Machine shops that turn shafts, rings and valve bodies from stainless steel and nickel alloys need a replaceable cutting insert for their lathe tools. These metals harden as they are cut, hold heat at the edge and make long, tough chips that wrap around the work and stop unattended machines. The shops already own lever-lock holders and will not replace them. An operator must be able to bring up a fresh nose in about a minute with one hex key. Clamping must not damage an edge that has yet to cut.

The holder's pocket has a flat floor and two upright walls that meet at 80°. It is tilted 6° down towards the work in both directions. A lever in the insert's hole pulls it against the walls with about 1,500 N. Emulsion floods the cut.

Buyers compare inserts by the cost of each fresh nose. The maker is a cutting-tool works. It can pay for one dedicated set of tooling for this size, but has no labour for finishing edges one by one.

| Need | Target or limit |
|---|---|
| Yearly volume | 500,000 |
| Fit to pocket walls (ISO 3364, size 12) | Inscribed circle 12.70 ±0.08 mm; corners 80° and 100° ±0.5° |
| Working nose above pocket floor | 4.76 ±0.13 mm |
| Hole for the lever | Ø5.16 ±0.08 mm, central within 0.1 mm |
| Nose, as set in customers' programs | Radius 0.8 ±0.1 mm; tip 3.09 ±0.13 mm outside the inscribed circle |
| Heaviest cut | 3 mm deep, 0.3 mm per turn |
| Lightest cut | 0.5 mm deep, 0.1 mm per turn |
| Chips | Short over that whole range |
| Life of a nose | At least 10 minutes at 120 m/min in austenitic stainless steel |
| Factory cost | At most €0.60 per fresh 80° nose |

# The design

**What the cut and the pocket demand**

The heaviest chip has a section of 3 × 0.3 = 0.9 mm². At about 2,500 N/mm² for stainless steel, the main force is 0.9 × 2,500 = 2,250 N, downwards on the nose. Hardened nickel alloys take about 3,500 N/mm², or 0.9 × 3,500 = 3,150 N, so the insert must bear that. I allow a further 900 N of feed force and 400 N of radial force. At 120 m/min, or 2 m/s, a cut in stainless steel turns 2,250 × 2 = 4,500 W into heat and chips, much of it close to the edge.

The pocket fixes the outline, the hole and the nose height. I am free to choose the faces, the edge line, the material and the way of making it.

**Four noses from one body**

1. **Use both faces.** The pocket accepts an 80° corner, and a rhombus has two of them. A single-sided insert therefore gives two noses and may cost 2 × €0.60 = €1.20. Repeating the cutting face underneath gives four noses and allows €2.40 for almost the same material and handling. The single-sided insert would have a full flat base right under its edge, which is stronger, but it loses on cost per nose.

2. **Keep the flanks square to the seats.** The pocket walls are upright, so square flanks bear on them whichever face is up. The holder's 6° tilt gives the clearance against the work. Flanks with clearance of their own would meet the walls at an angle and would rule out the second face.

3. **Seat on a raised island.** A flat island on each face stands 0.13 mm above the noses. The lower island carries the insert, and the lower noses hang clear of the floor. A blank 0.1 mm too thick, ground equally, brings each nose 0.05 mm nearer the floor and leaves 0.13 − 0.05 = 0.08 mm; an island only 0.08 mm high would leave 0.03 mm. The islands are 4.89 mm apart, so the upper nose tip stands 4.89 − 0.13 = 4.76 mm above the floor. The island measures about 13.2 × 11.6 mm across its corners. Less the mouth of the hole, it bears on about 48 mm², an average of 3,150 / 48 = 66 N/mm².

**An edge that cuts freely although the holder leans forward**

4. **Add positive rake.** A flat top would work at −6° in this holder, pushing and heating metal that hardens when pushed. The rake face falls inward at about 15° at mid-side, which leaves 15 − 6 = 9° there. Square to the side, it eases to about 7° where the nose radius begins, which leaves 7 − 6 = 1°. Along the nose's centre line it falls at 12°. The gentler slope keeps more carbide behind the most heavily loaded point.

5. **Let the edge dip.** The holder's tilt raises a straight edge by 3 × tan 6° = 0.32 mm over 3 mm, so the far end of the cut would engage before the nose. Each side therefore bows down in an arc 0.5 mm deep. Over the first 3 mm of that arc the edge falls about 0.39 mm, more than the tilt gives back, so the nose still leads. At mid-side the edge lies about 0.58 mm below the nose.

6. **Turn the chip against a wall.** The rake band is 1.1 mm wide to the theoretical bottom of the groove. A floor radius of 0.8 mm takes up part of it and leaves about 0.65 mm of straight rake at mid-side, about twice the heaviest feed. The chip then meets a back wall that climbs to the island at about 46° at mid-side and 20° behind the nose. The groove runs all round without dimples or ribs, so one punch form serves every edge.

**Carbide, and the bending of an overhanging nose**

7. **Choose fine-grain tungsten carbide with 6 to 10% cobalt.** The nose tip is at 18.87 / 2 = 9.43 mm from the centre and the island ends at 6.6 mm, so the tip overhangs by 2.8 mm. Bending is worst where the island ends. The body there is about 5.5 mm wide, and about 3.45 mm thick between the bottoms of the grooves. Taking that least thickness right across, with the whole main force on the tip, the stress is 6 × 3,150 × 2.8 / (5.5 × 3.45²) ≈ 810 N/mm². This carbide breaks in bending at 2,000 N/mm² or more. Alumina ceramic, at roughly 400 to 700 N/mm², would break. High-speed steel is tough enough but softens at the edge temperatures of 120 m/min.

8. **Coat with TiAlN from vapour.** About 3 µm slows wear and is thin enough to keep the edge keen and every fit in tolerance. A thick high-temperature coating would blunt an edge honed to only 0.03 mm.

**The hole: a lead-in for the lever and a lip for the punch**

9. **Widen both mouths.** The Ø5.16 mm bore opens to Ø6.1 mm over a depth of 0.4 mm, which guides the insert over the lever. The dish ends in a flat land 0.15 mm wide. Without that land, the punch that forms the mouth would end in a feather edge and chip.

**Making 500,000 a year**

Pressing powder to shape suits this volume and the single tool set. Grinding the grooves from plain blanks would mean eight edges on every piece, or four million a year, against the limits on cost and labour.

- **Press:** one die, two profiled punches and a core rod. The flanks and bore are straight and the faces have no undercut, so the blank leaves the die cleanly. The equal faces help even density.
- **Sinter:** the blank shrinks by about 18%, so the die is about 12.7 / 0.82 = 15.5 mm across the flats. Flanks, grooves and bore stay as sintered, because the pocket allows ±0.08 mm. Grinding the flanks would buy accuracy that nobody asked for.
- **Grind:** only the two islands, with about 0.15 mm of stock on each and equal amounts removed. They are the highest surfaces, so a flat wheel touches nothing else.
- **Hone:** tumble in abrasive to round all edges by about 0.03 mm in bulk.
- **Coat:** hang the inserts on rods through the bore. The rod shields the bore's wall, which does no cutting.

There are no bought parts. The holder, shim, lever and screw are sold apart.

**Fitting and indexing**

The insert is one piece and needs no assembly. In the holder:

1. Clean the pocket and lower the insert over the lever.
2. Hold it against both walls and tighten the screw.
3. When the nose is worn, loosen the screw, lift the insert and clean the pocket again, then turn the insert by 180° and clamp it.
4. After two noses, flip it and use the other two.

**Check against the brief**

| Target | Verdict |
|---|---|
| 500,000 a year | Suits pressing; press output to be tested |
| Pocket fit | Met as drawn: 12.70 mm, 80° and 100°; sintering spread to be tested |
| Nose height 4.76 ±0.13 mm | Met as drawn: 4.76 mm at the tip, 4.69 mm where the nose radius ends. A blank ±0.1 mm in thickness, ground equally, gives 4.71 to 4.81 mm at the tip, but as little as 4.64 mm where the radius ends, only 0.01 mm inside the limit. That leaves almost nothing for spread in grinding, so the blank's thickness must be held closer than ±0.1 mm; to be tested in production |
| Hole | Met as drawn: Ø5.16 mm, central; spread to be tested |
| Nose | Met as drawn: R0.8 mm, tip 9.43 − 6.35 = 3.08 mm outside the circle; spread to be tested |
| Heaviest cut | Bending of the body is about 810 N/mm² against 2,000 N/mm²; balance against tipping isn't shown, even with help from the feed force and wall friction, and has to be worked out with the real height of wall contact; strength of the edge itself and steadiness in the holder to be tested |
| Lightest cut and short chips | Missed at 0.5 mm deep, where the groove's floor lies too far behind the nose; deeper cuts to be tested |
| 10 minutes a nose | To be tested |
| €0.60 a nose | Not costed; served by four noses, net-shape pressing and grinding only the seats |
| Fresh nose in about a minute with one hex key | To be tested |
| Unused edges undamaged | Noses 0.13 mm clear of the floor, or 0.08 mm on the thickest blank; in doubt on a dirty floor; to be tested |

Three trade-offs remain:

- **Tipping:** with the whole main force at the tip, the overhang gives 3,150 × 2.8 = 8,800 Nmm, or 8.8 Nm, which the lever's clamping must resist. This is the price of the second cutting face. Pulling at half height, the lever gives back only about 1,500 × 2.4 = 3,600 Nmm. The feed and radial forces push the nose back with about 900 N at its full height, which adds 900 × 4.76 = 4,300 Nmm. The last 900 Nmm takes about 90 N of friction at the walls, some 10 mm behind the island's end; pressed with 2,400 N, they give 240 N even at a coefficient of 0.1. But these sums put the walls' own push at floor level. It acts higher, on the flanks, and at half height would take back 2,400 × 2.4 = 5,800 Nmm, more than this friction can make up. The balance therefore isn't shown until the height at which the holders' walls bear is known. Steadiness in a worn pocket is still to be tested.
- **Light cuts:** the groove's floor lies about 1.5 mm behind the nose and the wall there is shallow. A cut 0.5 mm deep is the likeliest to leave a long chip. The groove's floor must come closer to the tip; cutting trials have to set the distance, as a tight groove can jam the heaviest chip.
- **Small clearance:** 0.13 mm under the idle noses, or 0.08 mm on the thickest blank, is little, so a dirty pocket floor can still chip them. Higher islands would make the noses thinner, as the working nose has to stay at 4.76 mm. Chips of 0.3 mm and more would still reach them, so the pocket has to be cleaned at every change of nose.

Still open, and not yet in the model that follows:

- **Before release:** the groove behind the noses, since it shapes the punches; the tipping balance; and the closer tolerance on the blank's thickness.

design.py (build123d, millimetres) builds the pieces and their assembly, and ends with product, the parts list, where each made piece names the folder of its shop programs. Its other words: order: each copy with the way it comes from, and how far; part_of: the larger machine; yearly: how many are made in a year; spec: the ratings, loads, sizes and flows of such a product.

FILE: design.py
from math import cos, radians, sin, tan

from build123d import *


# ISO 3364 CNMG 120408: flanks, seats and bore fit a CNMG 12 pocket and its lever
INSCRIBED = 12.7
THICKNESS = 4.76  # s of ISO 1832, +/-0.13: from the edge at a nose to the opposite seat
NOSE_ANGLE = 80
NOSE_R = 0.8
BORE = 5.16
ISLAND_PROUD = 0.13  # above the noses, so that idle edges clear the shim by 0.08 even on the thickest blank
SEAT = (THICKNESS + ISLAND_PROUD) / 2  # from the middle plane
NOSE_Z = SEAT - ISLAND_PROUD

# Cutting edges and chip groove; the edges are drawn without their R0.03 hone
EDGE_DIP = 0.5  # at mid-side
NOSE_RAKE = 12
RAKE_WIDTH = 1.1
FLOOR_R = 0.8
RUN_OUT = 0.1  # of the rake face past the flanks

# Seating island
ISLAND_LENGTH = 13.7  # to sharp corners
ISLAND_WIDTH = 11.9
ISLAND_HOLLOW = 0.2  # at mid-side
RIDGE_R = 0.5

# Mouths of the bore: a dished lead-in that ends in a flat land
MOUTH = 6.1
MOUTH_DEPTH = 0.4
MOUTH_ANGLE = 30  # from the axis
MOUTH_R = 0.15  # leaves a land of 0.15 for the punch's lip


def diagonals(inset=0):
    """Length and width of the rhombus that lies so far inside the flanks."""
    across, half_angle = INSCRIBED - 2 * inset, radians(NOSE_ANGLE / 2)
    return across / sin(half_angle), across / cos(half_angle)


LENGTH, WIDTH = (diagonal + 2 * NOSE_R for diagonal in diagonals(NOSE_R))  # over the corner radii


def contour(length, width, corner_r, z, dip=0, hollow=0):
    """A rhombus with round corners and its noses at height z, whose sides bow down by dip and inward by hollow."""
    nose, shoulder = Vector(length / 2, 0), Vector(0, width / 2)
    along = (shoulder - nose).normalized()
    start = nose + along * corner_r * length / width
    end = shoulder - along * corner_r * width / length
    middle = (start + end) / 2 + Vector(-along.Y * hollow, along.X * hollow, -dip)
    with BuildLine() as line:
        side = ThreePointArc(start, middle, end) if dip or hollow else Line(start, end)
        tip = TangentArc(start, (start.X, -start.Y), tangent=-(side % 0)) @ 0.5
        TangentArc(end, (-end.X, end.Y), tangent=side % 1)
        mirror(side, about=Plane.XZ)
        add([edge.rotate(Axis.Z, 180) for edge in line.edges()])
    return Pos(Z=z - tip.Z) * line.wire()


def rake_contour(inset, corner_r):
    """The line on the rake face that runs so far inside the cutting edges."""
    behind_nose = (LENGTH - diagonals(inset + corner_r)[0]) / 2 - corner_r
    return contour(*diagonals(inset), corner_r, NOSE_Z - behind_nose * tan(radians(NOSE_RAKE)), dip=EDGE_DIP)


def make_insert():
    base = contour(*diagonals(-RUN_OUT), NOSE_R + RUN_OUT, 0)
    rim = rake_contour(-RUN_OUT, NOSE_R + RUN_OUT)
    floor = rake_contour(RAKE_WIDTH, RIDGE_R)
    island = contour(ISLAND_LENGTH, ISLAND_WIDTH, RIDGE_R, SEAT, hollow=ISLAND_HOLLOW)
    with BuildPart() as insert:
        # Rake face, groove floor, back wall and island
        add(Solid.make_loft([base, rim, floor, island], ruled=True))
        fillet([edge for edge in insert.edges() if floor.distance_to(edge @ 0.5) < 0.01], FLOOR_R)

        # Flanks and corner radii, square to the seat
        with BuildSketch():
            add(Face(contour(*diagonals(), NOSE_R, 0)))
        extrude(amount=THICKNESS, dir=(0, 0, 1), mode=Mode.INTERSECT)

        # Bore and its mouth
        land_z = SEAT - MOUTH_DEPTH
        foot = (MOUTH / 2 - MOUTH_DEPTH * tan(radians(MOUTH_ANGLE)), land_z)
        with BuildSketch(Plane.XZ) as bore:
            Polygon((0, 0), (BORE / 2, 0), (BORE / 2, land_z), foot, (MOUTH / 2, SEAT), (0, SEAT), align=None)
            fillet(bore.vertices().sort_by_distance(foot)[0], MOUTH_R)
        revolve(axis=Axis.Z, mode=Mode.SUBTRACT)

        mirror(about=Plane.XY)  # the underside repeats the top
    return insert.part


if __name__ == "__main__":
    assembly = Compound(children=[
        Location((0, 0, SEAT)) * make_insert(),  # Insert-1
    ])

NOSE_TIP = [LENGTH / 2, 0, THICKNESS]
CUT_FORCE = Vector(-900, -400, -3150)  # N: feed, radial and main forces, 3 deep at 0.3 a turn in hardened nickel alloy

product = {
    "name": "CNMG 120408 carbide turning insert",
    "yearly": 500000,
    "pieces": {"Insert": {
        "folder": "insert",
        "material": "tungsten carbide",  # a fine-grain grade with 6 to 10% cobalt binder
        "finish": "#7f7082 pvd",  # TiAlN
        "inside": "tungsten carbide",  # the bore, shielded by the coating rod, takes a trace of TiAlN
    }},
    "order": [{"put": ["Insert-1"]}],
    "part_of": "lathe turning tool",  # the holder, with its shim, lever and screw, is sold apart
    "spec": {
        "size": [LENGTH, WIDTH, 2 * SEAT],
        "grams": 8.7,
        "mates": [["Insert-1", "CNMG 12"]],
        "loads": [{"on": "Insert-1", "newtons": round(CUT_FORCE.length), "way": list(CUT_FORCE.normalized()),
                   "at": NOSE_TIP}],  # spread over 3 mm of edge in use
    },
}
